**Product:** a folding four-rotor crop-spraying drone with an 8 litre tank.

**Who needs it and why**
- A national plant protection service sprays small and terraced plots that tractors can't reach. It buys by tender for its district depots, 4,000 machines a year.
- Crews of two drive between plots, unfold, spray, refill and move on. They carry no tools in the field.

**Goals and targets**
- Payload: 8 L of spray liquid.
- Endurance: 9 minutes with one battery at about 3 kW.
- Full thrust at least 1.5 times the full weight, for gusts and climbing.
- Spray rate: at least 1.5 L/min in total.
- Mass with battery and empty tank: 20 kg at most, for a two-person lift.
- Ready to fly: no more than 2.2 x 2.2 m over the turning blades.
- Folded: fits a vehicle bay 800 x 800 mm and 650 mm high.
- Tank and battery come out by hand. The filler opening is at least 70 mm.

**Safety**
- The machine must not take off unless every arm is locked.
- The pilot must be able to tell front from rear at a distance.

**Must fit**
- The depots' chargers, for 51.8 V lithium batteries.
- The service's stock of 110 degree flat-fan tips, with a 15 mm flange and 8 mm flats.

**Environment**
- Pesticide, liquid fertiliser, dust and sun, at 0 to 40 °C.
- Rinsed with a hose at the end of each day.

**Our shop**
- We are a mid-sized drone maker with assembly halls, a machine shop, an electronics line and a flying field. Suppliers cover composites, forgings, mouldings, stampings, castings, sheet metal, extrusions, rubber, tube and textiles, and trade catalogues cover the rest.

**Design reasoning**

**1. What has to leave the ground**

I estimate 19.3 kg with battery for all pieces, wires and hoses. With 8 kg of liquid that is 27.3 kg, or 268 N, so each rotor hovers at 67 N. For gusts I design each arm for 110 N: 4 x 110 / 268 = 1.6 times the weight.

**2. Rotor size**

- The blades sweep 838 mm. Ideal hover power is 4 x 67 N x 7.1 m/s = 1.9 kW. If 55% of the battery's power does that work, hover with a full tank takes 3.46 kW.
- The 2.2 m limit would allow 1.05 m rotors with 100 mm between tips. With blades of the same shape they need about 20% less power but a quarter more torque: some 3.6 N m in hover instead of 2.9. That exceeds this motor's 3.2 N m rating and calls for a heavier motor at the end of a longer arm.
- The motor is a direct-drive outrunner of 84 rpm/V. It gives 0.114 N m/A, so 44 A makes the 5 N m of full thrust. The speed controller must carry that peak.
- Two 6001 bearings carry each shaft. A lip in the cast base takes the upward pull.
- Each blade turns on a hardened 8 mm sleeve clamped between two plates, so it folds without tools and spinning pulls it straight.

**3. Arms that pass each other**

- Each rotor stands 496 mm from its hinge. With upright pins, the front arm folding back and the rear arm folding forward would meet at the same height beside the tank.
- I lean all pins 9.5 degrees forward. Over 115 degrees of fold the front pods rise 129 mm and the rear ones sink 129 mm. The tubes then cross about 73 mm apart, face to face.
- The tube is carbon-epoxy, 30 x 27 mm. At the socket's mouth the stress is 110 N x 416 mm / 912 mm³ = 50 MPa. The same tube in aluminium would weigh about 150 g instead of 87 g.
- The hinge sees 110 N x 0.496 m = 55 N m. Its bushes sit 58 mm apart, so bending puts about 940 N on each, or 18 MPa on 8 x 6.5 mm.

**4. A lock that flight pulls shut**

- The lean has a price: thrust tries to fold the front arms with 110 N x 395 mm x sin 9.5° = 7.2 N m. Motor reaction adds 5 N m. At the catch pin's 34 mm radius that is 360 N.
- An over-centre hook drops over a 5 mm hardened pin. Its face is undercut 8 degrees, so the load draws it shut. From this load the pin sees about 145 MPa.
- Two soft-tipped stop screws press the pin into the hook and take up the castings' scatter.
- A magnet in the latch reports the lock. The flight controller arms the motors only with all four shut.

**5. A frame built round the tank**

- Two identical die-cast cross-members carry the hinges, joined by two extruded beams. One casting tool serves front and rear.
- A tank slung below the beams would reach down at least 220 mm at 221 x 176 mm in plan, to less than 120 mm above the ground. That is where the pumps and radar belong, and it would come out only from below.
- So the tank drops between the beams, with 1.5 mm of room each side, and hangs by its shoulders. Its two main spaces hold 6.0 + 3.7 L, about 9 L after the hollows.
- Its middle lies 28 mm ahead of the thrust centre. Full, it adds 80 N x 0.028 m = 2.2 N m, which the rotors trim with 2.2 / (4 x 0.495) = 1.1 N each.
- The battery drops into a well behind it. Unequal corners allow one way round, and a spring finger holds it.

**6. Liquid**

- A self-closing valve in the tank's floor meets a nipple on rubber buffers, which follows the tank.
- Two diaphragm pumps stand beside the nipple, on short suction hoses. One feeds the front nozzles and one the rear. Each gives 1.5 L/min at 4 bar, against 0.9 L/min for two tips.
- Their bypasses open at 4.5 bar, below the nozzle valves' 6 bar.
- Each nozzle hangs under its motor, in the downwash. A bayonet cap keys the tip's flats, so the fan lies across the flight line.

**7. Power and cables**

- Fourteen cells of 11 Ah store 51.8 x 11 = 570 Wh. Nine minutes at 3.46 kW take 519 Wh. Cells of 9.5 Ah would save 0.6 kg and bring hover down to 3.35 kW, but their 492 Wh would last only 8.8 minutes.
- Full thrust on all four rotors would draw 3.46 kW x (440 / 268)^1.5 = 7.3 kW, or 140 A. The main path is made for 130 A for seconds and 78 A without end, so I set the flight controller to hold the total to 130 A. That leaves 268 N x (130 x 51.8 / 3460)^(2/3) = 418 N, or 1.56 times the weight.
- Each speed controller sits over the finned floor of its own pod, in the rotor's air, and a thermal pad carries its heat there.
- Arm cables cross between the upper and lower hinge pins, on the axis, so folding twists them instead of stretching them. The white hoses run outside, where leaks show.
- Red lamps mark the front arms and green ones the rear.

**8. Keeping spray off the boards**

But for four 3 mm drains, the boards' bay is closed by the front cross-member, the nose and belly covers, foam at both flanks, grommets and sealant. The three control modules have gasketed metal lids with membrane vents. The motors stay open and drain outward, which cools them but leaves windings and bearings open to spray. One seized motor brings the machine down, so the bearings have rubber seals and stainless rings, and the windings an epoxy coat, at some cost in drag and cooling.

**9. Standing on the ground**

Two bent 19.05 x 1.2 mm tube skids stand 396 mm apart, tied by two cross braces. I take a 3 g landing on four legs: 268 x 3 / 4 = 201 N each. The keel on the braces carries pumps, flow meter and the scanning radar, whose dome ends 46 mm above the ground.

**Making 4,000 a year**

- *Die-cast A380:* cross-members, knuckles, latches, pods, motor bases, bells, leg sockets. They need draft and even walls; only fits, seats, drilled holes and threads are machined.
- *Extruded and sawn 6063:* beams, with screw lands in the section, and keel.
- *Injection moulded:* PC-ABS covers and battery case; glass-filled nylon blades, lances and battery well; acetal nozzle caps.
- *Rotationally moulded HDPE:* the tank, with its hollow handle in one piece.
- *Sheet work:* laser-cut 5052 rests, pump plate and well lid; stamped 7075 blade clamps; die-cut gaskets.
- *Bought:* stators, magnet rings, carbon tubes, cells, pumps, flow meter, valves, radars, cameras.

**Assembly and service**

1. Screw the beams to the front cross-member, fit the battery well with its power board, then the rear cross-member.
2. Build each arm on the bench with motor, controller and nozzle. Pin it on and fit its latch.
3. Build the landing gear with keel, pumps and radar, and screw it under the beams.
4. Fit the belly with its boards, lay cables and hoses, then close the covers.
5. Fit the blades, and drop in tank and battery.

In service, blades come off with two bolts and four screws a hub. The tank's valve and strainer unscrew from below.

**Check against the brief**

- *8 L:* met, about 9 L.
- *1.5 L/min:* met at 4 bar, 4 x 0.45 = 1.8 L/min, and at 3 bar, 4 x 0.39 = 1.56 L/min.
- *9 minutes at 3 kW:* to be flown. With a full tank the machine draws an estimated 3.46 kW, 15% more than 3 kW, and 570 Wh / 3.46 kW = 0.165 h, or 9.9 minutes. That drains the pack flat and rests on estimates. The excess over 3 kW stays open: it needs the 1.05 m rotors with heavier motors, or the buyer's answer on whether 3 kW is the mean while the tank empties.
- *Thrust 1.5 times weight:* 1.56 at the estimated mass, with the current held to 130 A; the 110 N and that limit are to be tested. Once the pack sags below 3.46 kW x 1.5^1.5 / 130 A = 49 V, a full machine misses 1.5, so the main path must be made for more current.
- *20 kg:* 19.3 kg as estimated, too close to call before a complete machine is weighed.
- *2.2 x 2.2 m:* met, 1.95 x 1.83 m.
- *Folded bay:* met, about 680 x 680 x 575 mm over pods and blades, against 800 x 800 x 650 mm; the hoses' bows are to be checked.
- *Tank and battery by hand:* met, the tank lifts off the nipple by its handle and its valve closes itself; the battery lifts by its grip with the finger pressed back. Arms and blades fold without tools, and nozzle caps come off by hand.
- *70 mm filler:* met, 80 mm.
- *No take-off unlocked:* four lock sensors provide for it; the controller's software is to be tested.
- *Front from rear:* the red and green lamps provide for it; their range is to be tested.
- *Chargers and tips:* tips met, the 15 mm flange in a 17.2 mm bore and the 8 mm flats in an 8.2 mm slot; chargers met on voltage, 51.8 V. I have yet to ask the depots for their plug, which may need an adapter to the battery's blade socket.
- *Chemicals, 0 to 40 °C and hosing:* to be tested, with the protected motors. The boards' bay is not proof against immersion. Dust and sun aren't shown either: the bare PC-ABS covers need a UV-stabilised grade or paint, and a weathering test.

Other trade-offs: glass-filled nylon blades need a fatigue test at the root. There is no wired emergency stop, only the radio command and the battery's button. That button lies between the rotors, out of safe reach while they turn, so I set the flight controller to land the machine and stop the motors by itself if the radio fails.

I won't release the machine until the landing without radio is tested.

design.py (build123d, millimetres) builds the pieces and their assembly, and ends with product, the parts list, where each made piece names the folder of its shop programs. Its other words: bodies: what moves as one, the first standing still; joins: how the copies of a body hold; joints: a tree, each at 0 in the pose drawn; after: joints that move first; holds_by: the pair that keeps a setting, or hand, or load; flexible: thin and springy; stops: copies that meet at the end of a range; springs: their two ends; order: each copy with the way it comes from, and how far; show: about six seconds of the product at work; comes_out: pulls right out; limbs: a latch, tab or flap that bends as part of its piece; carries: the load of its use; yearly: how many are made in a year; spec: the ratings, loads, sizes and flows of such a product; drives: what moves each axis; tools: tool points with their payload; balances: it walks, flies, swims or balances; harnesses: wires and cables with their ends, holds and runs, cut to length. Part 1 of 5:

FILE: design.py
"""Folding four-rotor crop sprayer with an 8 litre tank. The nose points to -y."""
from collections import namedtuple
from functools import cache
from math import asin, atan2, copysign, cos, degrees, hypot, radians, sin, tan, tanh

from build123d import *


CUT = Mode.SUBTRACT
ALONG_X = Plane.YZ                                  # u = y, v = z
ALONG_Y = Plane((0, 0, 0), (1, 0, 0), (0, 1, 0))    # u = x, v = -z
UP, DOWN = (0, 0, 1), (0, 0, -1)
OVER = Rot(180, 0, 0)
SIDES = (1, -1)
PITCH = {2.5: 0.45, 3: 0.5, 4: 0.7, 5: 0.8, 6: 1, 8: 1.25}
Bore = namedtuple("Bore", "at along d depth kind", defaults=["drill"])    # kind: drill, ream or tap


def polar(r, angle):
    return r * cos(radians(angle)), r * sin(radians(angle))


def slope(angle):
    return tan(radians(angle))


def four(x, y):
    return [(x, y), (-x, y), (-x, -y), (x, -y)]


def mirrored(half):
    return [*half, *[(-c[0], *c[1:]) for c in reversed(half)]]


def box(x0, x1, y0, y1, r=0):
    return [(x0, y0, r), (x1, y0, r), (x1, y1, r), (x0, y1, r)]


def rect(w, h, r=0, x=0, y=0):
    return box(x - w / 2, x + w / 2, y - h / 2, y + h / 2, r)


# Layout
ROTOR_X, ROTOR_Y, ARM_Z = 555, 495, 360
HINGE_X, HINGE_Y = 160, 195
LEAN = 9.5              # hinge pins lean forward, so that the arms fold one above the other
FOLD = 115
DRAFT, CAST_DRAFT, STOCK, GATE_POCKET = 1, 1.5, 0.5, 0.6
ARM = hypot(ROTOR_X - HINGE_X, ROTOR_Y - HINGE_Y)
SWEEP = degrees(atan2((ROTOR_Y - HINGE_Y) * cos(radians(LEAN)), ROTOR_X - HINGE_X))    # open arm, about the pin
RISE = degrees(asin((ROTOR_Y - HINGE_Y) / ARM * sin(radians(LEAN))))                   # arm against the hinge's plane

# Frame node: x across, y away from the tank, z along the hinge pins
WEB_Y, WEB, NODE_END = -38, 3, 146.2
BEAM_PAD, GUSSET_X, RIB_X, RIB_END = 6, 107.5, 138.2, 30
FLANGE_IN, FLANGE_OUT, EAR_TOP = 24.4, 28.6, 32.2
NODE_PLAN = mirrored([(NODE_END, WEB_Y), (172, -16, 10), (175, 0), (172, 14, 10), (149, 36.1, 3), (126, 42.7, 8), (114, 42.7, 6), (95, 0)])
PLUMB = Vector(0, -sin(radians(LEAN)), cos(radians(LEAN)))
LEVEL = Vector(0, cos(radians(LEAN)), sin(radians(LEAN)))
CABLE_HOLE, CABLE_Z, BUNDLE, TRUNK, FEED = 18, -6, 8, 12, 14
SENSOR_X, SENSOR_Y, SENSOR_Z = 107.5, 10.6, 20.8
CLIP_X, CLIP_Y, CLIP_Z = 88, -10, 12
HOSE_CLIP_AT, FRONT_CLIP_AT, WEB_CLIP_AT, TEE_CLIP = (100, -26), (119, -9), (27, -8), 12
COVER_SCREW, BELLY_SCREW = (62, 180), (115, 216)    # from the middle of the machine
LATCH_AT, CATCH_R, LATCH_SWING, PIN, PIN_SEAT = (124, 34), 34, 16, 5, 4.97
HEEL, HEEL_END, MAGNET, BARREL, HOOK_HALF = polar(21, -71), -16.4, (3, 2), 24.7, 12.5
UNDERCUT, HOOK_TIP, OVERTRAVEL = 8, -6.5, 2    # the hook passes its centre with the arm pushed 0.6 degrees past open
CLASP_BACK, CLASP_OPEN, CLASP_END = 9, 52, 67
# x from the latch's pin, front y, half height, edge radius
CLASP_ROWS = [(3, 14.5, 25.5, 3), (19, 19, 26.5, 6), (35, 22.4, 26, 8), (51, 25, 25.4, 9), (68, 27.4, 25.2, 10)]
CLASP_ROOM = [(12, 15, 20, 1), (26, 18.3, 21.3, 3.5), (40, 21, 22.1, 6), (54, 23.2, 22.6, 7), (68, 25.2, 23, 8)]
STOP_Y, STOP_Z, STOP_POCKET, STOP_TIP, STOP_SQUEEZE = 22, 19.1, 2.4, 3, 0.25
COIL_R, COIL_WIRE, COIL_PITCH, COIL_TURN, COIL_Z = 5.8, 1.6, 2, 1495, 14.6
COIL_START, COIL_LEGS, COIL_PRELOAD = 77, (12.5, 23.6), 52    # 345 N mm shut, 450 open

# Side beam
BEAM_X, BEAM_W, BEAM_H, BEAM_WALL = 125, 26, 44, 1.5
BEAM_HALF = HINGE_Y + WEB_Y / cos(radians(LEAN))
PORTS, PORT_SEAT = four(9, 12), BEAM_PAD + 1.5
BEAM_TOP, BEAM_UNDER = ARM_Z + BEAM_H / 2, ARM_Z - BEAM_H / 2

# Rest for a folded arm
REST_Y, REST_Z, REST_SKEW, REST_SLOPE = 96, 12, 12.2, 15
REST_WIDTH, REST_WEB, REST_EDGE, CLIP_STRIP, CLIP_RISE = 28, 11, 7, 1, 22
REST_SCREWS, REST_SEAT, REST_HOLE = [(7 * s, 0) for s in SIDES], (0, 37.9, 20.9), 4.8

# Knuckle and arm tube
TUBE, TUBE_BORE, TUBE_FROM, TUBE_END = 30, 27, 35, -42
LUG_R, LUG_IN, LUG_OUT, LUG_PAD = 14.4, 16.2, 22, 22.3
SOCKET_END, SOCKET_BORE, TUBE_SCREW_AT, TUBE_SCREW_SEAT = 80, 30.1, 62, 20.5

# Motor pod: x outward along the arm, z = 0 on the tube's axis
POD_R, POD_TOP, POD_ROOF, POD_FLOOR, POD_WALL = 62, 20, 18.5, -38, 2
POD_CEILING = POD_ROOF - POD_WALL
NECK_END, NECK_R, NECK_HALF, NECK_SEAT, PEG_X = -92, 18, 27.5, 10, -77
POD_SEAM, POD_GASKET = 1.2, 1.5
NECK_SCREWS = [(x, 22 * s) for x in (-68, -86) for s in SIDES]
POD_WELLS = [(8, 35 * s) for s in SIDES]
MOTOR_SCREWS = [polar(25, a) for a in (45, 135, 225, 315)]
MOTOR_PEGS, MOTOR_PEG = [(0, 25 * s) for s in SIDES], 5
PHASE_X, PHASE_HOLE, POD_VENT, VENT_HOLE = 43.5, 11, (-30, 0), 3
ESC_Z, ESC_PAD, PAD_SHEET = -31, 1.5, 2
ESC_OUTLINE = [(x, y * s, r) for s in SIDES for x, y, r in [(31, 26, 5), (-1, 26, 2), (-1, 49, 3), (-18, 48.5, 10), (-38.5, 35.5, 10), (-49, 12, 10)][::s]]
ESC_SCREWS = [(x, y * s) for x, y in ((-40, 19), (2, 22)) for s in SIDES]
ESC_PHASES, ESC_WIRE = [(26.5, y) for y in (-13, 0, 13)], 2.4
SINK_PAD = box(10, 23, -18, 18, 2)
LANCE_SCREWS, LANCE_FLANGE, LANCE_SEAT = [(14 * s, 0) for s in SIDES], POD_FLOOR - 3, POD_FLOOR - 5.2
LANCE_END, LANCE_BORE, VALVE_SCREW_Z, STEM_END = -128, 12, -119, -196
INLET, UNION_SEAT = (-20, 0, -112), -138.5
WHIP_X, WHIP_STUD, WHIP_JACK = 38, 8, 12            # the stud ends in an SMA jack
VALVE_TURN = degrees(atan2(ROTOR_Y - HINGE_Y, ROTOR_X - HINGE_X))    # from the arm, either way: it lays the spray fan across the flight line
TIP_FLATS, TIP_SEAT, TIP_GASKET, TIP_SQUEEZE = 8, -4, 3, 0.35
TAIL_END, TAIL_RIM, TAIL_FLOOR, TAIL_SEAT, LAMP_X = -178, -13, -37, -27, -160
TAIL_SCREWS = [(-70, 0), (-86, 0)]
COLLARS, EYE_Y, HOSE, COLLAR_SCREW = (-122, -300), 25, 8, (-21.5, 3)

# Motor: z = 0 on the pod's roof
MOTOR_R, STATOR_BORE, STACK, RING_BORE = 54, 70, (14, 24), 104.8
BEARING_TOP, BELL_TOP, SHAFT, SHAFT_HEAD = 27, 37, 12, (15, 2.5)
PIVOT_R, CLAMP_T, SHIM, ROOT_T = 30, 2.66, 1, 7.4
HUB_GAP, PIVOT_SLEEVE, HUB_POST, POST_STUD, POST_FLOOR, HUB_SCREWS = 10, 8, 6, 10, 3, four(14.5, 14)
ROOT_STACK, HUB_TOP = CLAMP_T + 2 * SHIM + ROOT_T, 2 * CLAMP_T + HUB_GAP
BLADE_Z = POD_TOP + BELL_TOP + CLAMP_T + SHIM + ROOT_T / 2
# x from the pivot, leading edge y and z, trailing edge y and z, thickness
BLADE_ROWS = [(7, 9, 0, -9, 0, 5.6), (24, 11, 0.5, -12, -0.5, 5.6), (48, 15, 2.5, -21, -4.5, 5.3), (76, 20, 3.5, -39, -15, 4.8),
              (106, 24, 4, -50, -22, 4.4), (145, 26, 4, -49, -15, 4.2), (195, 26, 5, -45, -7.5, 3.8), (250, 24, 7, -40, -1.5, 3.2),
              (305, 20, 9.5, -35, 3.5, 2.6), (355, 13, 12, -29, 8, 2), (378, 4, 13.2, -24, 10.7, 1.6), (389, -8, 13.6, -20, 12.5, 1.3)]
CAMBER = 0.058          # of the chord; with 229 of pitch, about 61 N at 2200 rpm and 110 N at 3000

# Landing gear
SKID_X, SKID_Y, SKID_Z, SKID_HALF, SKID_BEND = 198, -10, 15, 305, 45
SPLAY, RAKE, LEG, LEG_WALL = 10, 27, 19.05, 1.2
BRACE_Z, BRACE, BRACE_WALL, BRACE_GAP, TEE_BOLT = 158, 15.875, 2, 14, 35
LEG_FLOOR, LEG_BOLT, LEG_SOCKET = 16, 40, 56
SOCKET_SCREWS, SOCKET_PLATE = (102, 72), 4          # from the skid's middle
FOOT_Y, FOOT_LENGTH = 205, 48
KEEL_W, KEEL_H, KEEL_WALL = 38.1, 12.7, 1.2
KEEL_Z = BRACE_Z + BRACE / 2
KEEL_TOP = KEEL_Z + KEEL_H

# Tank: z = 0 on the beams
TANK_Y, TANK_LENGTH, TANK_WALL, TANK_BOTTOM = -28, 176, 2.8, -168
TANK_HALF, TANK_TOP, TANK_EDGE = 110.5, 88, 9
TANK_SIDE = [(30, TANK_BOTTOM, 40), (TANK_HALF, -163, 12), (TANK_HALF, 0, 4), (141, 0, 13), (145, 42, 30), (110, TANK_TOP, 26)]    # the floor falls to the outlet
FINGER_ROOM = [(10, TANK_TOP, 14), (-4, TANK_TOP - 7, 14), (-60, TANK_TOP - 7, 14), (-74, TANK_TOP, 14)]
TANK_PROFILE = [*TANK_SIDE, *FINGER_ROOM, *mirrored(TANK_SIDE)[len(TANK_SIDE):]]
HANDLE, HANDLE_EDGE = 38, 8
HANDLE_PROFILE = [(-133, 48), (-97, 135, 24), (42, 135, 24), (67, 70), (30, 70), (17, 107, 10), (-80, 107, 10), (-100, 48)]
TANK_PANEL = mirrored([(22, -190), (22, -134, 10), (82, -112, 30), (82, -30, 18)])    # sunk in the front; its stem leads the hose up
TANK_SCOOP = box(6, 130, -146, -46, 18)                                                # sunk in each flank, open toward the front
TANK_BLEND, FILLER_LEAN = 4, 36
FILLER = Plane((118, 0, 85), (0, 1, 0), (slope(FILLER_LEAN), 0, 1))
NECK, NECK_TOP, NECK_PITCH, NECK_THREAD = 86, 31, 6, 12    # two turns of a buttress thread, listed but not drawn
CAP_BORE, CAP_WALL, CAP_DEPTH, CAP_SEAL, SEAL_SHUT = NECK + 1, 2.5, 21, 2, 1.6
OUTLET_HOLE, FLOAT_HOLE, FLOAT_Y = 38, 20, 58
TANK_KEY, KEY_PROUD = rect(34, 54, 12, 60, 7), 7
OUTLET_THREAD, BOSS_FACE, VALVE_FLANGE, VALVE_FOOT, OUTLET_RING_Z, POPPET_Z = 32, -7, -8.5, -12, -4, 5    # from the tank's bottom
NIPPLE, BUFFER_H = 19.8, 8
TANK_STOP_Y = TANK_Y - TANK_LENGTH / 2 - 8.6

# Pumps and radar
PLATE_T = 2.28
PLATE_Z = KEEL_Z - PLATE_T
PUMP_X, PUMP_FOOT, PUMP_TOP, PUMP_END = 86, -20, 20, -46
PUMP_Z = KEEL_Z + BUFFER_H - PUMP_FOOT
COUPLING_Z, COUPLING_T = KEEL_TOP + BUFFER_H, 3
COUPLING_PORT = PUMP_Z - COUPLING_Z
COUPLING_FEET, PLATE_BOLTS = ([(0, y * s) for s in SIDES] for y in (42, 56))
PUMP_FEET, PUMP_FORK = four(16, 38), 32
METER_Y, METER_SCREWS = -140, (-152, -130)
RADAR_BOLTS = [(0, 30 * s) for s in SIDES]
RADAR_SCREWS = [polar(38.5, a) for a in (45, 135, 225, 315)]
RADAR_R, RADAR_DEPTH, SHIELD_T, RADOME_R, RADOME_END = 43, 26, 3, 34, 46
RADAR_PLUG = Plane((0, 0, -13), UP, (*polar(1, -68), 0))
RADAR_BOARD_SCREWS = [(0, 22 * s) for s in SIDES]
RADAR_LEADS = [(25 * s, 0) for s in SIDES]

# Battery and its well
BATTERY_Y, BATTERY_DRAFT, CASE_WALL, TONGUE, ROOT = 107, 0.6, 2, 1.5, 1.2
BATTERY_HALF_X, BATTERY_HALF_Y, BAY_END, BAY_TOP = 105, 42, 72, 308
BATTERY_PLAN = mirrored([(BATTERY_HALF_X, -BATTERY_HALF_Y, 13), (BATTERY_HALF_X, BATTERY_HALF_Y, 5.5)])    # unequal corners let it in one way round only
BAY_PLAN = mirrored([BATTERY_PLAN[0], (BATTERY_HALF_X, BAY_END, 7)])
WELL_RIBS, RIB_REACH = (-24, 0, 24), BEAM_X - BEAM_W / 2 - 0.5
WELL_FLOOR, WELL_BOTTOM, WELL_WALL, WELL_TOP = 270, 242, 2.2, BEAM_TOP + 3
CASE_TOP, LID_TOP, GRIP_SPAN, GRIP_HEIGHT, GRIP, GRIP_BEND = 432, 450, 100, 34, 7.938, 12
WELL_SCREWS, CASE_GATE = four(BEAM_X, 9), (0, 27)
WELL_UNDER, KERB, KERB_PLAN, PACK_SOCKET = WELL_FLOOR - 2.5, 3, rect(55, 21, 4), rect(62, 40, 4)
PLUG_PLAN, PLUG_BASE, PLUG_SCREWS, PLUG_GASKET, PLUG_SQUEEZE = rect(50, 16, 2), rect(58, 36, 4), [(0, 13.5 * s) for s in SIDES], 1, 0.2
POWER_OUTLINE, POWER_SCREWS, POWER_Z = rect(140, 49, 3), four(64, 19), 260
LID_SCREWS = [(x, y) for x in (-87, -29, 29, 87) for y in (3.8 - BATTERY_HALF_Y, BAY_END - 3.8)]
LID_SHEET, LID_FOAM, FOAM_SHUT = 1.52, 2, 1.4
WELL_PORT_Z = 253.5
BOARD_T, POWER_HOLE, TERMINAL_H, LUG_T = 1.6, 7, 8, 1.2
LUG_WASHER = 0.6    # a conical washer, pressed flat, keeps each lug tight
TERMINAL, TERMINAL_LAND, TERMINAL_CLEAR = 10, 13, 18    # its foot, the pad under it, and the circle that is free of other copper
BLADES_AT, POWER_FEED, DECK_FEED = [(16 * s, 0) for s in SIDES], [(44, -8 * s) for s in SIDES], [(74, 9), (91, 9)]

# Covers
SKIN, SEAM_Z, BELLY_Z, ROOF_Z, COVER_GAP = 2, 318, 279, 431, 0.3
NOSE_Y, NOSE_BACK, NOSE_DRAFT, BELLY_BACK, BELLY_DRAFT = -311, -158, 3, -166, 2
# Half plans: the widest of each cover, and the flat of its roof or floor
NOSE_FRONT = [(-20, NOSE_Y, 0), (62, NOSE_Y, 400), (159, -294, 30)]
NOSE_PLAN = [*NOSE_FRONT, (179, -210, 160), (179, NOSE_BACK, 24), (-20, NOSE_BACK, 0)]
ROOF_PLAN = [(-20, -254, 0), (48, -254, 300), (116, -236, 20), (122, -208, 40), (122, -186, 14), (-20, -186, 0)]
BELLY_PLAN = [*NOSE_FRONT, (170.5, -245, 36), (124, BELLY_BACK, 14), (-20, BELLY_BACK, 0)]
BELLY_FLOOR = [(-20, -258, 0), (24, -258, 120), (58, -251, 14), (66, -222, 30), (58, -174, 10), (-20, -174, 0)]
# Side lines: percent of the way from the widest plan to the flat, z at the nose, blend, and the rise toward the rear and toward the sides in degrees
NOSE_LINE = [(0, 290, 0, 0, 3), (0, 316, 20, 0, 3), (0.5, 339, 14, 0, 0), (0, 386, 12, 10, -3.5), (58, 425, 34, 0, 0), (100, ROOF_Z, 0, 0, 0)]
BELLY_LINE = [(0, 348, 0, -3, 4.5), (0, 297, 16, -3, 4.5), (42, 283.5, 40, -1.5, 2), (100, BELLY_Z, 0, 0, 0)]
SEAM_LINE = [(-340, 286), (-289, SEAM_Z, 30), (-250, 321.5)]    # y and z: it rises from the camera toward the corners
LIP, LIP_Z, LIP_BLEND, WIDEST_Z = 6, 329, 8, 309    # the nose's front flares out to its lip
CHIN_HALF, HINGE_GAP_Y = 39, -268
SPINE_Y, SPINE_TOP, SPINE_BLEND, DOME_AT, DOME_Z = -312, 433.5, 2, (137, -175), 461
BULKHEAD_X, BULKHEAD_TOP, FLANK_SEAL = 102, 338, 8
FEED_POST, FEED_POST_TOP = (95, -177), 303
BELLY_DRAINS = [(28 * s, y) for s in SIDES for y in (-246, -180)]
COMPASS_Y = -235
CAMERA_Y, CAMERA_TOP, CAMERA_SCREWS = -295, 315, [(22 * s, 0) for s in SIDES]
UP_RADAR_Y, UP_RADAR_Z, UP_RADAR_SCREWS = -284, 420, [(24 * s, 0) for s in SIDES]
TAIL_PLAN = mirrored([(190, 152, 30), (190, 228, 30), (104, 228, 8), (92, 264, 16)])
TAIL_TOP, TAIL_EAVE, TAIL_SKIRT, HORN_AT, HORN_TOP, REAR_CAMERA_Y = 405, 398, 336, (151, 190), 432, 253

# Distribution board and modules
DECK_Y, DECK_Z, DECK_OUTLINE = -234, 300, rect(196, 88, 3)
DECK_SCREWS = [(x * s, y) for x, y in ((62, 6), (60, 39)) for s in SIDES]
MODULES = [(x, -22) for x in (0, -58, 58)]
MODULE_PLAN, MODULE_H, MODULE_GAP, GASKET_T, GASKET_SHUT = rect(56, 42, 5), 13, 6, 2, 1.6
MODULE_SCREWS = [(24.2 * s, 0) for s in SIDES]
STACK_Y, STACK_PITCH, STACK_PINS = -11, 1.27, 10
MODULE_OUTLINE, MODULE_BOARD_SCREWS = rect(39, 35, 2), [(15.5 * s, 13 * s) for s in SIDES]
MODULE_TOP, MODULE_CEILING, MODULE_FINS, MODULE_VENT = MODULE_H + 0.5, MODULE_H - 1.2, (-19, -6, 0, 6, 19), (3, -12)
MODULE_POSTS = [(x + u, y + v) for x, y in MODULES for u, v in MODULE_SCREWS]
JACK_X, JACK_Y, JACK_H = 12.5, 0.6, 15
ANTENNA_JACKS = [(x, y - JACK_Y) for x, y in four(JACK_X, 5.9)]


# Features
def outline(corners, inset=0):
    """A face through corners (x, y) or (x, y, radius), moved inward by inset."""
    points = [Vector(c[0], c[1]) for c in corners]
    hand = copysign(1, sum(a.cross(b).Z for a, b in zip(points, points[1:] + points[:1])))
    bends = []
    for i, (corner, p) in enumerate(zip(corners, points)):
        a, b = (p - points[i - 1]).normalized(), (points[(i + 1) % len(points)] - p).normalized()
        turn = atan2(a.cross(b).Z, a.dot(b))
        p += Vector(-a.Y - b.Y, a.X + b.X) * (hand * inset / (1 + a.dot(b)))
        radius = max(corner[2] - inset * hand * copysign(1, turn), 0.2) if corner[2:] and corner[2] else 0
        reach = radius * tan(abs(turn) / 2)
        bends.append((p - a * reach, a, p + b * reach))
    edges = []
    for (start, way, end), (following, _, _) in zip(bends, bends[1:] + bends[:1]):
        if (end - start).length > 1e-6:
            edges.append(Edge.make_tangent_arc(start, way, end))
        edges.append(Edge.make_line(end, following))
    return Face(Wire(edges))


def tiers(levels, plane=Plane.XY, mode=Mode.ADD):
    """A ruled loft through levels (z, corners, inset)."""
    loft([plane.offset(z) * outline(corners, inset) for z, corners, inset in levels], ruled=True, mode=mode)


def pad(corners, z0, z1, draft=0, inset=0, plane=Plane.XY, mode=Mode.ADD):
    """An extrusion from z0 that narrows toward z1 by draft."""
    if draft:
        tiers([(z0, corners, inset), (z1, corners, inset + abs(z1 - z0) * slope(draft))], plane, mode)
    else:
        extrude(plane.offset(z0) * outline(corners, inset), z1 - z0, plane.z_dir, mode=mode)


def parted(corners, z0, z1, draft=DRAFT, inset=0, plane=Plane.XY, mode=Mode.ADD):
    """An extrusion that narrows both ways from a parting at z = 0."""
    tiers([(z, corners, inset + abs(z) * slope(draft)) for z in (z0, 0, z1)], plane, mode)


def pegs(spots, d, z0, z1, draft=0, plane=Plane.XY, mode=Mode.ADD):
    """A round boss at each spot, d across at z0 and narrowing toward z1 by draft."""
    height = abs(z1 - z0)
    feet = [Plane(plane.from_local_coords((x, y, z0)), plane.x_dir, plane.z_dir * (z1 - z0)) for x, y in spots]
    add([Solid.make_cone(d / 2, d / 2 - height * slope(draft), height, foot) if draft else Solid.make_cylinder(d / 2, height, foot)
         for foot in feet], mode=mode)


def holes(spots, d, z0, z1, draft=0, plane=Plane.XY):
    pegs(spots, d, z0, z1, draft, plane, CUT)


def turned(profile, plane=Plane.XY, mode=Mode.ADD):
    """A revolve of corners (r, z) or (r, z, radius) about the plane's z axis."""
    revolve(Plane(plane.origin, plane.x_dir, -plane.y_dir) * outline(profile), Axis(plane.origin, plane.z_dir), mode=mode)


def drilled(bores):
    """Drilled, reamed and tapped holes, each with the run-out and the point of its drill."""
    for bore in bores:
        core, tip = pilot(bore)
        r = core / 2
        step = [(r, bore.depth), (r, tip)] if bore.kind == "tap" else []
        turned([(0, -1), (bore.d / 2, -1), (bore.d / 2, bore.depth), *step, (0, tip + 0.6 * r)], Plane(bore.at, z_dir=bore.along), CUT)


def pilot(bore):
    """The drill's diameter, and how deep its full diameter goes."""
    if bore.kind == "tap":
        return round(bore.d - PITCH[bore.d] + 0.001, 2 if bore.d < 3 else 1), bore.depth + 2 * PITCH[bore.d]
    if bore.kind == "ream":
        return (round(bore.d - 0.2, 1) if bore.d < 13 else int(2 * bore.d - 0.1) / 2), bore.depth
    return bore.d, bore.depth


def bent(points, radius, d, mode=Mode.ADD):
    """A round rod along points, with one bend radius."""
    with BuildLine() as path:
        FilletPolyline(*points, radius=radius)
    start = Plane(points[0], z_dir=Vector(points[1]) - Vector(points[0]))
    sweep(Face(Wire.make_circle(d / 2, start)), path.wire(), mode=mode)


def meeting(edges, *skins):
    """The edges that lie on all those skins."""
    return [e for e in edges if all(skin.distance_to(e @ 0.5) < 0.01 for skin in skins)]


def level(builder, z):
    """Its edges that lie level at that height."""
    return [e for e in builder.edges() if all(abs((e @ t).Z - z) < 0.01 for t in (0, 0.5, 1))]


def at_spot(x, y, z=0):
    return Plane((x, y, z), (1, 0, 0), UP)


CENTRE = [(0, 0)]


# Frame
def port_seat(side, u, w):
    """Where a beam screw's head bears on the node's web."""
    along = (WEB_Y + w * sin(radians(LEAN))) / cos(radians(LEAN)) + PORT_SEAT
    return Plane(Vector(side * BEAM_X + u, 0, 0) + PLUMB * w + LEVEL * along, (1, 0, 0), LEVEL)


def flange_face(side, y):
    """The outside of the node's upper (1) or lower (-1) flange, behind (-1) or ahead of (1) the pins."""
    return Plane((0, 0, side * FLANGE_OUT), (1, 0, 0), (0, y * slope(DRAFT), side))


def flange_spot(x, y, side):
    """Where a plumb line, y from the machine's middle, meets that flange."""
    start = Vector(x, 0, 0) + LEVEL * (y - HINGE_Y)
    face = flange_face(side, copysign(1, (start + PLUMB * side * FLANGE_OUT).Y))
    return start + PLUMB * ((face.origin - start).dot(face.z_dir) / PLUMB.dot(face.z_dir))


HOSE_SEATS = [flange_face(1, -1).location * Pos(x, HOSE_CLIP_AT[1]) * Rot(0, 0, 90) for x in (-HOSE_CLIP_AT[0], HOSE_CLIP_AT[0], TEE_CLIP)]
FRONT_SEATS = [flange_face(-1, -1).location * Pos(s * FRONT_CLIP_AT[0], -FRONT_CLIP_AT[1]) * Rot(0, 0, 90 - 19 * s) for s in SIDES]
WEB_SEAT = Plane((WEB_CLIP_AT[0], WEB_Y, WEB_CLIP_AT[1]), DOWN, (0, -1, 0))
NODE_BORES = [
    *[Bore(port_seat(s, u, w).origin, -LEVEL, 4.5, PORT_SEAT + 1) for s in SIDES for u, w in PORTS],
    *[Bore((s * LATCH_AT[0], LATCH_AT[1], f * FLANGE_OUT), (0, 0, -f), PIN_SEAT, 5, "ream") for s in SIDES for f in SIDES],
    *[Bore((s * SENSOR_X, SENSOR_Y, -s * SENSOR_Z), (0, -1, 0), 3, 7, "tap") for s in SIDES],
    *[Bore((s * CLIP_X, CLIP_Y, CLIP_Z), (0, -1, 0), 4, 9, "tap") for s in SIDES],
    *[Bore((s * NODE_END, STOP_Y, f * STOP_Z), (-s, 0, 0), 5, 9, "tap") for s in SIDES for f in SIDES],
    *[Bore(flange_spot(s * x, y, f), PLUMB * -f, 4, 7, "tap") for s in SIDES for (x, y), f in ((COVER_SCREW, 1), (COVER_SCREW, -1), (BELLY_SCREW, -1))],
    *[Bore(seat.position, -Plane(seat).z_dir, 4, 6, "tap") for seat in HOSE_SEATS + FRONT_SEATS], Bore(WEB_SEAT.origin, (0, 1, 0), 4, 8, "tap")]


def haunch(x0, x1, depth, blend):
    """A thickening of the node's web from flange to flange, blended into both."""
    root = FLANGE_IN + (WEB_Y + depth) * slope(DRAFT)
    half = [(WEB_Y, 26), (WEB_Y + depth + 1.2 * blend, 26), (WEB_Y + depth + 1.2 * blend, root + 0.3), (WEB_Y + depth, root - 0.3, blend)]
    with BuildPart(mode=Mode.PRIVATE) as rib:
        pad([*half, *[(c[0], -c[1], *c[2:]) for c in reversed(half)]], -180, 180, plane=ALONG_X)
        pad(box(x0, x1, -30, 30), WEB_Y, RIB_END, DRAFT, plane=ALONG_Y, mode=Mode.INTERSECT)
    add(rib.part)


def make_node(raw=False):
    """A channel across the frame; its flanges end in the ears of two arm hinges."""
    t, pins = slope(DRAFT), [(s * HINGE_X, 0) for s in SIDES]
    half = [(WEB_Y, FLANGE_OUT + WEB_Y * t), (0, FLANGE_OUT), (48, FLANGE_OUT - 48 * t), (48, FLANGE_IN + 48 * t),
            (WEB_Y + WEB, FLANGE_IN + (WEB_Y + WEB) * t, 0.8)]
    with BuildPart() as node:
        pad([*half, *[(c[0], -c[1], *c[2:]) for c in reversed(half)]], -180, 180, plane=ALONG_X)
        pad(NODE_PLAN, -40, 40, mode=Mode.INTERSECT)
        for s in SIDES:
            pad(box(s * NODE_END, s * 160, -23.5, 23.5), WEB_Y, WEB_Y + WEB + 1, -DRAFT, plane=ALONG_Y, mode=CUT)
            haunch(s * (GUSSET_X - 1), s * NODE_END, BEAM_PAD, 1.4)    # the beam's end bears on a thick pad, tied to both flanges by a gusset
            haunch(s * (GUSSET_X - 2.2), s * (GUSSET_X + 2.2), 13, 7)
            for f in SIDES:    # ribs that stop the knuckle, open and folded
                pad(box(s * RIB_X, s * NODE_END, f * 13.5, f * 26.6), WEB_Y, RIB_END, DRAFT, plane=ALONG_Y)
                tiers([(WEB_Y + y, box(s * (RIB_X + 0.8), s * (NODE_END - 0.4), f * z, f * 16), y * t) for y, z in ((BEAM_PAD - 1, 1.5), (BEAM_PAD + 2, 10), (BEAM_PAD + 7, 14))], ALONG_Y)
            for x, _ in pins:
                top = [(9.8, EAR_TOP + STOCK), (0, EAR_TOP + 2 * STOCK)]
                turned([(0, 26), (11, 26), *top], Plane((x, 0, 0), (1, 0, 0), (0, 0, s)))
            for u, w in PORTS:
                pegs(CENTRE, 10, -3, 0, 15, port_seat(s, u, w))
            pad(rect(8.4, 10.6, 2, s * SENSOR_X, s * (SENSOR_Z + 1)), WEB_Y + 1, SENSOR_Y, DRAFT, plane=ALONG_Y)
            pegs([(s * CLIP_X, -CLIP_Z)], 9.6, WEB_Y + 1, CLIP_Y, CAST_DRAFT, ALONG_Y)
            holes([(s * BEAM_X, -CABLE_Z)], CABLE_HOLE, WEB_Y, WEB_Y + BEAM_PAD + 0.1, -2, ALONG_Y)
        pegs(CENTRE, 8.4, -2, -6, 3, WEB_SEAT)
        if not raw:
            for s in SIDES:
                holes(pins, 24, s * EAR_TOP, s * 40)
            holes(pins, 10, -40, 40)    # H7 for flanged bushes 8 x 10
            drilled(NODE_BORES)
    return node.part


BEAM_BORES = [
    *[Bore((u, s * BEAM_HALF - w * slope(LEAN), w), (0, -s, 0), 4, 14, "tap") for s in SIDES for u, w in PORTS],
    *[Bore((0, SKID_Y + s * y, -BEAM_H / 2), UP, 5, 8, "tap") for s in SIDES for y in SOCKET_SCREWS],
    *[Bore((0, BATTERY_Y + y, BEAM_H / 2), DOWN, 4, 8, "tap") for x, y in WELL_SCREWS if x > 0], Bore((0, TANK_STOP_Y, BEAM_H / 2), DOWN, 5, 8, "tap"),
    *[Bore((flank * BEAM_W / 2, s * REST_Y + u, s * REST_Z), (-flank, 0, 0), 4, 9, "tap") for flank in SIDES for s in SIDES for u, _ in REST_SCREWS]]    # it fits either side


def beam_section():
    """A box with four screw lands, and a rib above and below for tapped holes."""
    x, z = BEAM_W / 2 - BEAM_WALL, BEAM_H / 2 - BEAM_WALL
    quarter = [(x, 8.6, 0.6), (5.8, 8.6, 2.5), (5.8, 15.4, 2.5), (x, 15.4, 0.6), (x, z, 1.5), (4, z, 0.6), (4, 16.5, 1)]
    room = mirrored([*[(a, -b, r) for a, b, r in reversed(quarter)], *quarter])
    return Face(outline(rect(BEAM_W, BEAM_H, 3)).outer_wire(), [outline(room).outer_wire()])


def make_beam():
    lean = 30 * slope(LEAN)
    with BuildPart() as beam:
        extrude(Plane.XZ * beam_section(), BEAM_HALF + 10, both=True)
        pad([(-BEAM_HALF + lean, -30), (BEAM_HALF + lean, -30), (BEAM_HALF - lean, 30), (-BEAM_HALF - lean, 30)], -20, 20, plane=ALONG_X, mode=Mode.INTERSECT)
        drilled(BEAM_BORES)
    return beam.part


def rest_seat(hand):
    """The face for the arm's clip, parallel to the folded arm."""
    return Plane(Location(REST_SEAT, (0, -hand * REST_SKEW, 0)))


REST_STUB = 2 * PLATE_T + 1


def arm_rest(hand):
    """A folded Z: its foot lies on the beam's flank, and y points to the clip."""
    t, half, seat, web = PLATE_T, REST_WIDTH / 2, rest_seat(hand), REST_WEB - REST_SEAT[1]
    with BuildPart() as rest:
        pad([(-REST_EDGE, 0), (REST_WEB + t, 0, 2 * t), (REST_WEB + t, REST_STUB), (REST_WEB, REST_STUB), (REST_WEB, t, t), (-REST_EDGE, t)], -half, half, plane=ALONG_X)
        ends = [seat.from_local_coords((s * half, 0, -REST_STUB)) for s in SIDES]
        pad([(-half, REST_STUB), (half, REST_STUB), *[(p.X, p.Z) for p in ends]], -REST_WEB, -REST_WEB - t, plane=Plane.XZ)
        pad([(REST_EDGE, 0), (web, 0, 2 * t), (web, -REST_STUB), (web + t, -REST_STUB), (web + t, -t, t), (REST_EDGE, -t)], -half, half,
            plane=Plane(seat.location * ALONG_X.location))
        rows = rest.edges().group_by(Axis.Y)
        fillet([edge for edge in rows[0] + rows[-1] if edge.length < half], 4)
        holes(REST_SCREWS, REST_HOLE, 0, t)
        holes(CENTRE, REST_HOLE, -t, 0, plane=seat)
    return rest.part


def make_arm_rest_a():
    return arm_rest(1)


def make_arm_rest_b():
    return arm_rest(-1)


# Arm hinge
def socket_plane(hand):
    x, z = polar(1, hand * RISE)
    return Plane((0, 0, 0), (0, 1, 0), (x, 0, z))


def tube_screw_seats(hand):
    along = socket_plane(hand).z_dir
    level = Vector(0, PLUMB.Y * hand, PLUMB.Z).rotate(Axis.Z, -SWEEP).cross(along)
    return [Plane(along * TUBE_SCREW_AT + level * s * TUBE_SCREW_SEAT, z_dir=level * s) for s in SIDES]


CATCH_AT = polar(CATCH_R, 90 - SWEEP)


def knuckle_bores(hand):
    return [*[Bore((*CATCH_AT, s * LUG_OUT), (0, 0, -s), PIN_SEAT, 7, "ream") for s in SIDES],
            *[Bore(seat.origin, -seat.z_dir, 4, 7.5, "tap") for seat in tube_screw_seats(hand)]]


def knuckle(hand, raw=False):
    """The moving half of a hinge: two lugs, whose flanks are the stops, and the tube's socket."""
    def flank(angle, along, depth=0):
        return tuple(Vector(LUG_R - depth, along).rotate(Axis.Z, angle))[:2]

    pushed, opened, folded = (180 + DRAFT - SWEEP + angle for angle in (-OVERTRAVEL, 0, FOLD))
    plan = [(33.4, -19, 3), (34, 0), (33.4, 19, 3), (23.6, 34.4, 6), (*flank(pushed, -RIB_END - 2), 1), flank(pushed, -STOP_Y - 6.5),
            flank(opened, -STOP_Y - 2.5, STOP_POCKET), (*flank(opened, 3.5 - STOP_Y, STOP_POCKET), 1), flank(pushed, 7 - STOP_Y),
            (*flank(pushed, LUG_R * slope((FOLD + OVERTRAVEL) / 2)), LUG_R + 0.8), (*flank(folded, 30), 3)]
    gap = [(-40, LUG_IN), (-4.5, LUG_IN, 0.6), (-4.5, 13.8, 1.6), (4.5, 13.8, 1.6), (4.5, LUG_IN, 0.6), (28, LUG_IN, 0.8)]
    socket = socket_plane(hand)
    with BuildPart() as part:
        pad(plan, -LUG_OUT - 1, LUG_OUT + 1)
        parted(rect(100, 2 * LUG_OUT), -45, 45, plane=ALONG_Y, mode=Mode.INTERSECT)
        parted([*gap, *[(c[0], -c[1], *c[2:]) for c in reversed(gap)]], -45, 45, -DRAFT, plane=ALONG_Y, mode=CUT)    # the cable crosses here
        for s in SIDES:
            pad(box(12, 45, -LUG_IN, LUG_IN), s * 19.2, s * 45, -DRAFT, -19.2 * slope(DRAFT), ALONG_Y, CUT)
        turned([(0, 30), (18.6, 30), (18.6, 42), (17.6, 50), (17.6, SOCKET_END - 0.2, 1), (14, SOCKET_END), (0, SOCKET_END)], socket)
        for s, seat in zip(SIDES, tube_screw_seats(hand)):
            turned([(0, 21), (7, 21), (6.8, LUG_PAD + STOCK), (0, LUG_PAD + 1.5 * STOCK)], Plane((0, 0, 0), (1, 0, 0), (0, 0, s)))
            pegs(CENTRE, 11.5, -5, 0, 15, seat)
        holes(CENTRE, CABLE_HOLE + 0.2, TUBE_FROM + 1, 25, DRAFT, socket)
        if raw:
            holes(CENTRE, SOCKET_BORE - 0.7, SOCKET_END + 1, TUBE_FROM + 0.3, 1.2, socket)
        else:
            holes(CENTRE, SOCKET_BORE, SOCKET_END + 1, TUBE_FROM, plane=socket)
            for s in SIDES:
                holes(CENTRE, 16, s * LUG_PAD, s * 30)
            holes(CENTRE, 6, -30, 30)    # M6 for both hinge pins
            drilled(knuckle_bores(hand))
    return part.part


def make_right_knuckle(raw=False):
    return knuckle(1, raw)


def make_left_knuckle(raw=False):
    return knuckle(-1, raw)


LATCH_BORES = [*[Bore((0, 0, s * BARREL), (0, 0, -s), PIN + 0.1, 25) for s in SIDES], Bore((*HEEL, HEEL_END), UP, MAGNET[0] + 0.1, MAGNET[1])]


def clasp_form(rows, wall=0, mode=Mode.ADD):
    """A smooth loft along x, crowned in front; its back leans from the middle. With a wall it is the hollow, which widens toward its mouth."""
    def section(x, front, half, r):
        back = CLASP_BACK + wall + bool(wall) * (CLASP_OPEN - x) * slope(CAST_DRAFT)
        side = [(back + half * slope(DRAFT), half, 0.8), (front - 0.2 * r, half - 0.18 * (front - back), r)]
        return ALONG_X.offset(x) * outline([(back, 0), *side, (front, 0, 60), *[(y, -z, edge) for y, z, edge in reversed(side)]])

    loft([section(*row) for row in rows], mode=mode)


def clasp_room(mode=Mode.ADD):
    clasp_form(CLASP_ROOM, 1.7, mode)


def make_latch(raw=False):
    """An over-centre hook behind a hollow clasp: its face is undercut, so that the arm's pull draws it shut until its throat lies on the catch pin.
    A finger lifts the clasp's end. Its heel holds the magnet over the sensor only within 5 degrees of shut, and the hook lets go at 12.
    Without the pin, the spring turns it as far the other way as it opens, until the clasp's back lies on the node."""
    def face(y):
        return HINGE_X - LATCH_AT[0] + PIN / 2 / cos(radians(UNDERCUT)) + y * slope(UNDERCUT), y

    with BuildPart() as latch:
        clasp_form(CLASP_ROWS)
        parted([(5, 0), (CLASP_OPEN, 0), (CLASP_OPEN, 13, 1), (CLASP_END, 14, 5), (CLASP_END, 40), (20, 40), (5, 13)], -30, 30, mode=Mode.INTERSECT)
        parted(box(-14, 7, CLASP_BACK, 12.8, 1), -6, 20.5)    # the spring's leg bears on it
        parted([(-3, 0), (3, 0), (7, 6.5, 2), (26, 6.5, 4), (33, PIN / 2, 2), (*face(PIN / 2), 1.8), (*face(HOOK_TIP), 0.6), (39.8, HOOK_TIP, 1), (50.9, 10.3), (-3, 10.5)],
               -HOOK_HALF, HOOK_HALF)
        clasp_room(CUT)
        turned([(0, -BARREL), (5.2, -BARREL), (5.7, 0), (5.45, HOOK_HALF), (4.6, HOOK_HALF), (4.35, BARREL), (0, BARREL)])    # the spring rides on its thinner end
        pad([(-2, -1), (HEEL[0] - 2, HEEL[1] - 1), (HEEL[0] + 2, HEEL[1] + 1), (2, 1)], 0, HEEL_END, DRAFT)
        pegs([HEEL], 6.4, 0, HEEL_END, DRAFT)
        for s in SIDES:
            holes([(42.6, 6.6)], 4.4, s * HOOK_HALF, s * 1.5, 2.5)
            holes([(35, 7.6), (2.2, 7.4)], 3.2, s * HOOK_HALF, s * 2.9, 2.5)
            holes(CENTRE, 4.7, s * BARREL, 0, CAST_DRAFT)
        if not raw:
            drilled(LATCH_BORES)
    return latch.part


def make_latch_spring():
    coil = Helix(COIL_PITCH, COIL_PITCH * COIL_TURN / 360, COIL_R, lefthand=True)
    with BuildPart() as spring:
        with BuildSketch(Plane.XZ), Locations((COIL_R, 0)):
            Circle(COIL_WIRE / 2)
        sweep(path=coil, is_frenet=True)
        for end, leg in zip(spring.faces().filter_by(GeomType.PLANE).sort_by(Axis.Z), COIL_LEGS):
            extrude(end, leg)
    return spring.part


def make_cable_bush():
    """Slit with a knife, so that it comes off its cable and the plug passes the bare hole; the slit isn't drawn"""
    r = CABLE_HOLE / 2
    with BuildPart() as bush:
        turned([(BUNDLE / 2, 2, 0.8), (r + 1, 2), (r + 1, 0), (r + 0.15, 0), (r + 0.15, -4), (r - 0.6, -5), (BUNDLE / 2, -5, 0.8)])
    return bush.part


# Motor pod
def dome(wall=0, mode=Mode.ADD):
    turned([(0, 0), (POD_R - wall, 0), (POD_R - 1 - wall, POD_ROOF - wall, 7 - wall), (0, POD_ROOF - wall)], mode=mode)


def bowl(wall=0, mode=Mode.ADD):
    turned([(0, 0), (POD_R - wall, 0), (POD_R - 1 - wall, -25 + 0.4 * wall, 16 - wall), (49 - 0.4 * wall, POD_FLOOR + wall, 8 - wall),
            (0, POD_FLOOR + wall)], mode=mode)


def half_neck(side):
    """Half of the clamp round the arm tube."""
    with BuildSketch(ALONG_X.offset(NECK_END)) as section:
        Circle(NECK_R)
        Rectangle(60, 30, align=(Align.CENTER, Align.MIN if side > 0 else Align.MAX), mode=Mode.INTERSECT)
    extrude(section.sketch, 40)
    pad(box(NECK_END, -50, -NECK_HALF, NECK_HALF, 5), 0, side * 3, 2)
    for x, y in NECK_SCREWS:    # each screw's boss is tied to the shell
        pad(box(x - 4.6, x + 4.6, copysign(8, y), y + copysign(4.8, y), 4.4), 0, side * NECK_SEAT, 2)


TOP_BORES = [Bore((x, y, 0), UP, 4, 11, "tap") for x, y in POD_WELLS]


def make_pod_top(raw=False):
    """The upper half of the tube clamp. The motor stands on its pads, located by two pegs, and drains through the gap over the roof."""
    with BuildPart() as top:
        dome()
        half_neck(1)
        pad(box(POD_R - 4, POD_R, -10, 10), 0, POD_SEAM + 1.8, CAST_DRAFT)    # land for the gate
        pegs(CENTRE, 34, POD_ROOF - 1, POD_TOP, 10)
        pegs(MOTOR_SCREWS, 13, POD_ROOF - 1, POD_TOP, 10)
        pegs(MOTOR_PEGS, MOTOR_PEG + 0.2, POD_ROOF - 1, POD_TOP + 2.5, 3)
        dome(POD_WALL, CUT)
        pad(rect(2.4, 77, x=-46), POD_CEILING + 0.5, 0, CAST_DRAFT)
        for y in (-11, 11):
            pad(box(-58, 30, y - 1.1, y + 1.1), POD_CEILING + 0.5, 11.5, 3)
        pad(rect(200, 140), 0, POD_SEAM, mode=CUT)
        pegs(POD_WELLS, 9, POD_CEILING + 1, 0, CAST_DRAFT)    # these set the gasket's squeeze
        holes(CENTRE, TUBE, NECK_END - 1, TUBE_END, plane=ALONG_X)
        pegs([(PEG_X, 0)], 4.9, 16, 13, 2)    # clocks the pod on the tube
        pad([(NECK_END - 1, 0), (NECK_END, 0), (NECK_END + 0.8, 20), (NECK_END - 1, 20)], -30, 30, plane=Plane.XZ, mode=CUT)
        pegs(CENTRE, 27.4, POD_CEILING + 0.5, 13, 10)    # a closed cup under the shaft's screw
        holes(CENTRE, 24, POD_TOP, 15, 10)
        holes(POD_WELLS, 3, 0, 9, 2)
        holes(NECK_SCREWS, 5, 0, NECK_SEAT + 1, CAST_DRAFT)
        holes(MOTOR_SCREWS, 4.4, POD_TOP, POD_CEILING - 0.1, -2)
        holes([(PHASE_X, 0)], PHASE_HOLE, POD_ROOF, POD_CEILING - 0.1, -2)
        if not raw:
            drilled(TOP_BORES)
    return top.part


def pod_gasket_face():
    with BuildSketch() as sheet:
        Circle(POD_R)
        add(outline(box(NECK_END, -50, -NECK_HALF, NECK_HALF, 5)))
        Circle(POD_R - 4, mode=CUT)
        add(outline(box(NECK_END - 1, 0, -TUBE / 2, TUBE / 2)), mode=CUT)
    return sheet.face()


def make_pod_gasket():
    """Cut from self-adhesive sheet, and stuck on the bowl's rim before the pod is shut."""
    with BuildPart() as gasket:
        extrude(pod_gasket_face(), POD_GASKET, UP)
        holes(NECK_SCREWS, 4.5, 0, POD_GASKET)
    return gasket.part


LAMP_PORT, LAMP_HOLE = Plane((*polar(60.8, 170.5), -22), z_dir=(*polar(1, 170.5), -slope(12.5))), 8
BOWL_BORES = [*[Bore((x, y, 0), DOWN, 4, 11.5, "tap") for x, y in NECK_SCREWS],
              *[Bore((x, y, ESC_Z), DOWN, 3, 8.5, "tap") for x, y in ESC_SCREWS],
              *[Bore((x, y, POD_FLOOR), UP, 4, 7, "tap") for x, y in LANCE_SCREWS],
              *[Bore((x, y, TAIL_SEAT), UP, 3, 7.5, "tap") for x, y in TAIL_SCREWS],
              Bore((WHIP_X, 0, POD_FLOOR), UP, WHIP_STUD, 8, "tap"), Bore(LAMP_PORT.origin, -LAMP_PORT.z_dir, LAMP_HOLE, 4)]


def make_pod_bowl(raw=False):
    """The speed controller's finned heat sink, and the lower half of the tube clamp."""
    floor, plateau = POD_FLOOR + 1, ESC_Z - ESC_PAD
    with BuildPart() as part:
        bowl()
        half_neck(-1)
        pegs(TAIL_SCREWS, 8, -14, TAIL_SEAT, 2)
        bowl(POD_WALL, CUT)
        pad(SINK_PAD, floor, plateau, 5, -0.5)
        pegs([(WHIP_X, 0)], 14, floor, plateau, 5)
        pegs(LANCE_SCREWS[1:], 9, floor, plateau - 1.1, 5)
        pegs(ESC_SCREWS, 7.5, floor, ESC_Z, 4)
        pegs(POD_WELLS, 15, floor, 0, CAST_DRAFT)
        for y, reach in ((13, 40), (27.5, 32)):
            for s in SIDES:
                pad(rect(2 * reach, 2.4, 1, y=s * y), floor, POD_FLOOR - 4, 4)
        for x, y in four(17, 20):
            pad(rect(24, 2.4, 1, x, y), floor, POD_FLOOR - 4, 4)
        holes(POD_WELLS, 11, POD_FLOOR, -3, CAST_DRAFT)
        holes(POD_WELLS, 4.6, 0, -3, -3)
        holes(CENTRE, 7, POD_FLOOR, POD_FLOOR + 3, -3)
        holes([POD_VENT], VENT_HOLE, POD_FLOOR, POD_FLOOR + 3, -3)
        holes(CENTRE, TUBE, NECK_END - 1, TUBE_END, plane=ALONG_X)
        pad([(NECK_END - 1, 0), (NECK_END, 0), (NECK_END + 0.8, -20), (NECK_END - 1, -20)], -30, 30, plane=Plane.XZ, mode=CUT)
        if not raw:
            drilled(BOWL_BORES)
    return part.part


def trough(wall=0, mode=Mode.ADD):
    plan = [(TAIL_END, -17, 12), (-40, -19), (-40, 19), (TAIL_END, 17, 12)]
    tiers([(TAIL_RIM, plan, wall), (TAIL_FLOOR + 3 + 0.4 * wall, plan, 0.6 + wall), (TAIL_FLOOR + wall, plan, 3.6 + 0.4 * wall)], mode=mode)


def make_lamp_housing():
    with BuildPart() as housing:
        trough()
        trough(SKIN, CUT)
        pegs(TAIL_SCREWS, 11, TAIL_FLOOR + 1, TAIL_SEAT, DRAFT)
        holes(TAIL_SCREWS, 7.2, TAIL_FLOOR, TAIL_SEAT - SKIN, DRAFT)
        holes([*TAIL_SCREWS, (LAMP_X - 6, 0)], 3.4, TAIL_FLOOR, TAIL_SEAT)
        holes([(LAMP_X + 7, 0)], 8.2, TAIL_FLOOR, TAIL_SEAT)
        holes(CENTRE, TUBE + 0.4, TAIL_END - 1, -100, plane=ALONG_X)
        bowl(-0.3, CUT)
        holes(CENTRE, 104, TAIL_FLOOR - 1, 0, -2)
    return housing.part


VALVE_SEATS = [Plane((*polar(8.63, s * VALVE_TURN), VALVE_SCREW_Z), UP, (*polar(1, s * VALVE_TURN), 0)) for s in SIDES]    # one for each hand of arm
LANCE_BORES = [Bore(seat.origin, -seat.z_dir, 3.1, 4) for seat in VALVE_SEATS]


def make_lance(raw=False):
    with BuildPart() as lance:
        pad(rect(40, 21, 9), POD_FLOOR, LANCE_FLANGE, 2)
        pad(rect(38, 10, 4.5), POD_FLOOR, LANCE_SEAT, 2)
        turned([(0, POD_FLOOR), (10, POD_FLOOR), (9.9, POD_FLOOR - 5), (9.4, POD_FLOOR - 9), (8.5, LANCE_END), (0, LANCE_END)])
        holes(CENTRE, LANCE_BORE, LANCE_END, POD_FLOOR, -0.55)
        holes(LANCE_SCREWS, 4.5, POD_FLOOR, LANCE_SEAT)
        if not raw:
            drilled(LANCE_BORES)
    return lance.part


BAYONET = [(-2, 6), (8.4, 6), (8.4, 16.5), (3.2, 16.5), (3.2, 10.3), (0.9, 9.9), (0.2, 10), (-2, 10)]    # ramps under 10 degrees; the gasket holds the pin behind the hump

def make_nozzle_cap():
    """A bayonet cap for flat-fan tips with the usual 15 mm flange; its slot takes their flats and sets the fan's direction."""
    with BuildPart() as cap:
        turned([(0, -6), (13, -6), (12.8, 3), (11.5, 6), (11.3, 15.5), (0, 15.5)])
        for angle in range(0, 180, 30):
            pad(rect(31 if angle else 33, 3, 1), -6, 4.5 if angle else 12, 2, plane=Plane.XY.rotated((0, 0, angle)))
        holes(CENTRE, 17.2, TIP_SEAT, 15.5, -0.6)
        pad(rect(12.2, TIP_FLATS + 0.2, 3.1), -6, TIP_SEAT, mode=CUT)
        for angle in (0, 180):
            pad(BAYONET, 1, 14, plane=Plane.XZ.rotated((0, 0, angle)), mode=CUT)
    return cap.part


def make_hose_collar():
    """A slit collar on the arm tube, with an eye for the hose."""
    with BuildPart() as collar:
        turned([(0, -6), (17.3, -6), (17.5, 0), (17.3, 6), (0, 6)])
        turned([(0, -6), (6, -6), (6.2, 0), (6, 6), (0, 6)], at_spot(EYE_Y, 0))
        parted(box(16, EYE_Y - 4.5, -2, 2), -6, 6)
        parted(box(-26, -16, -4.5, COLLAR_SCREW[1], 1), -6, 6)
        turned([(0, -7.2), (2.9, -7.1), (2.9, -4), (0, -4)], Plane((COLLAR_SCREW[0], 0, 0), (1, 0, 0), (0, 1, 0)))
        for x, r in ((0, TUBE / 2), (EYE_Y, HOSE / 2)):
            turned([(0, -6), (r + 0.06, -6), (r, 0), (r + 0.06, 6), (0, 6)], at_spot(x, 0), CUT)
        parted(box(-28, -10, -0.6, 0.6), -6, 6, -DRAFT, mode=CUT)
        holes([(COLLAR_SCREW[0], 0)], 3.2, 0, 4, plane=ALONG_Y)
        holes([(COLLAR_SCREW[0], 0)], 2.3, -8, 0, plane=ALONG_Y)
    return collar.part


# Motor and propeller
BASE_BORES = [Bore((x, y, 0), UP, 4, 11.5, "tap") for x, y in MOTOR_SCREWS]
SEAT, BEARING_SEAT = STATOR_BORE - 0.04, 27.985


def make_motor_base(raw=False):
    with BuildPart() as base:
        turned([(13.6, 0), (53, 0), (52.7, 10), (51.2, 10), (50.8, 2.2, 1), (37.2, 2.2, 1), (36.7, STACK[0] + STOCK), (35.7, STACK[0] + STOCK),
                (35.4, STACK[1]), (33, STACK[1]), (32.4, 2.2, 1), (17.2, 2.2, 1), (16.4, BEARING_TOP + 2), (12, BEARING_TOP + 2),
                (12.1, BEARING_TOP - 0.3), (12.9, BEARING_TOP - 0.3)])
        pegs(MOTOR_SCREWS, 9, 1, 10, 3)
        pad(rect(10, 22, 4, x=PHASE_X), 0, 4, -3, mode=CUT)
        holes(MOTOR_PEGS, MOTOR_PEG + 0.1, 0, 4, -3)
        holes([*[polar(44, a) for a in range(45, 316, 30)], (25, 0), (-25, 0)], 9, 0, 4, -3)    # drains
        if not raw:
            holes(CENTRE, BEARING_SEAT, 0, BEARING_TOP)    # N7 for two 6001 bearings
            turned(box(SEAT / 2, 40, STACK[0], 30), mode=CUT)
            drilled(BASE_BORES)
    return base.part


SPACER, SLEEVE = (27.9, 24.5, BEARING_TOP - 16), (15.5, 12.1, BEARING_TOP - 16)


def make_bearing_spacer():
    return ring(*SPACER)


def make_bearing_sleeve():
    """The shaft screw clamps both inner rings and this sleeve against the bell."""
    return ring(*SLEEVE)


PIVOT_BOLTS = [(s * PIVOT_R, 0) for s in SIDES]
BELL_BORES = [Bore((x, y, BELL_TOP), DOWN, d, depth, "tap") for spots, d, depth in ((PIVOT_BOLTS, 5, 12.5), (HUB_SCREWS, 3, 9)) for x, y in spots]
SPIGOT, SPIGOT_END = RING_BORE - 0.04, 24.5
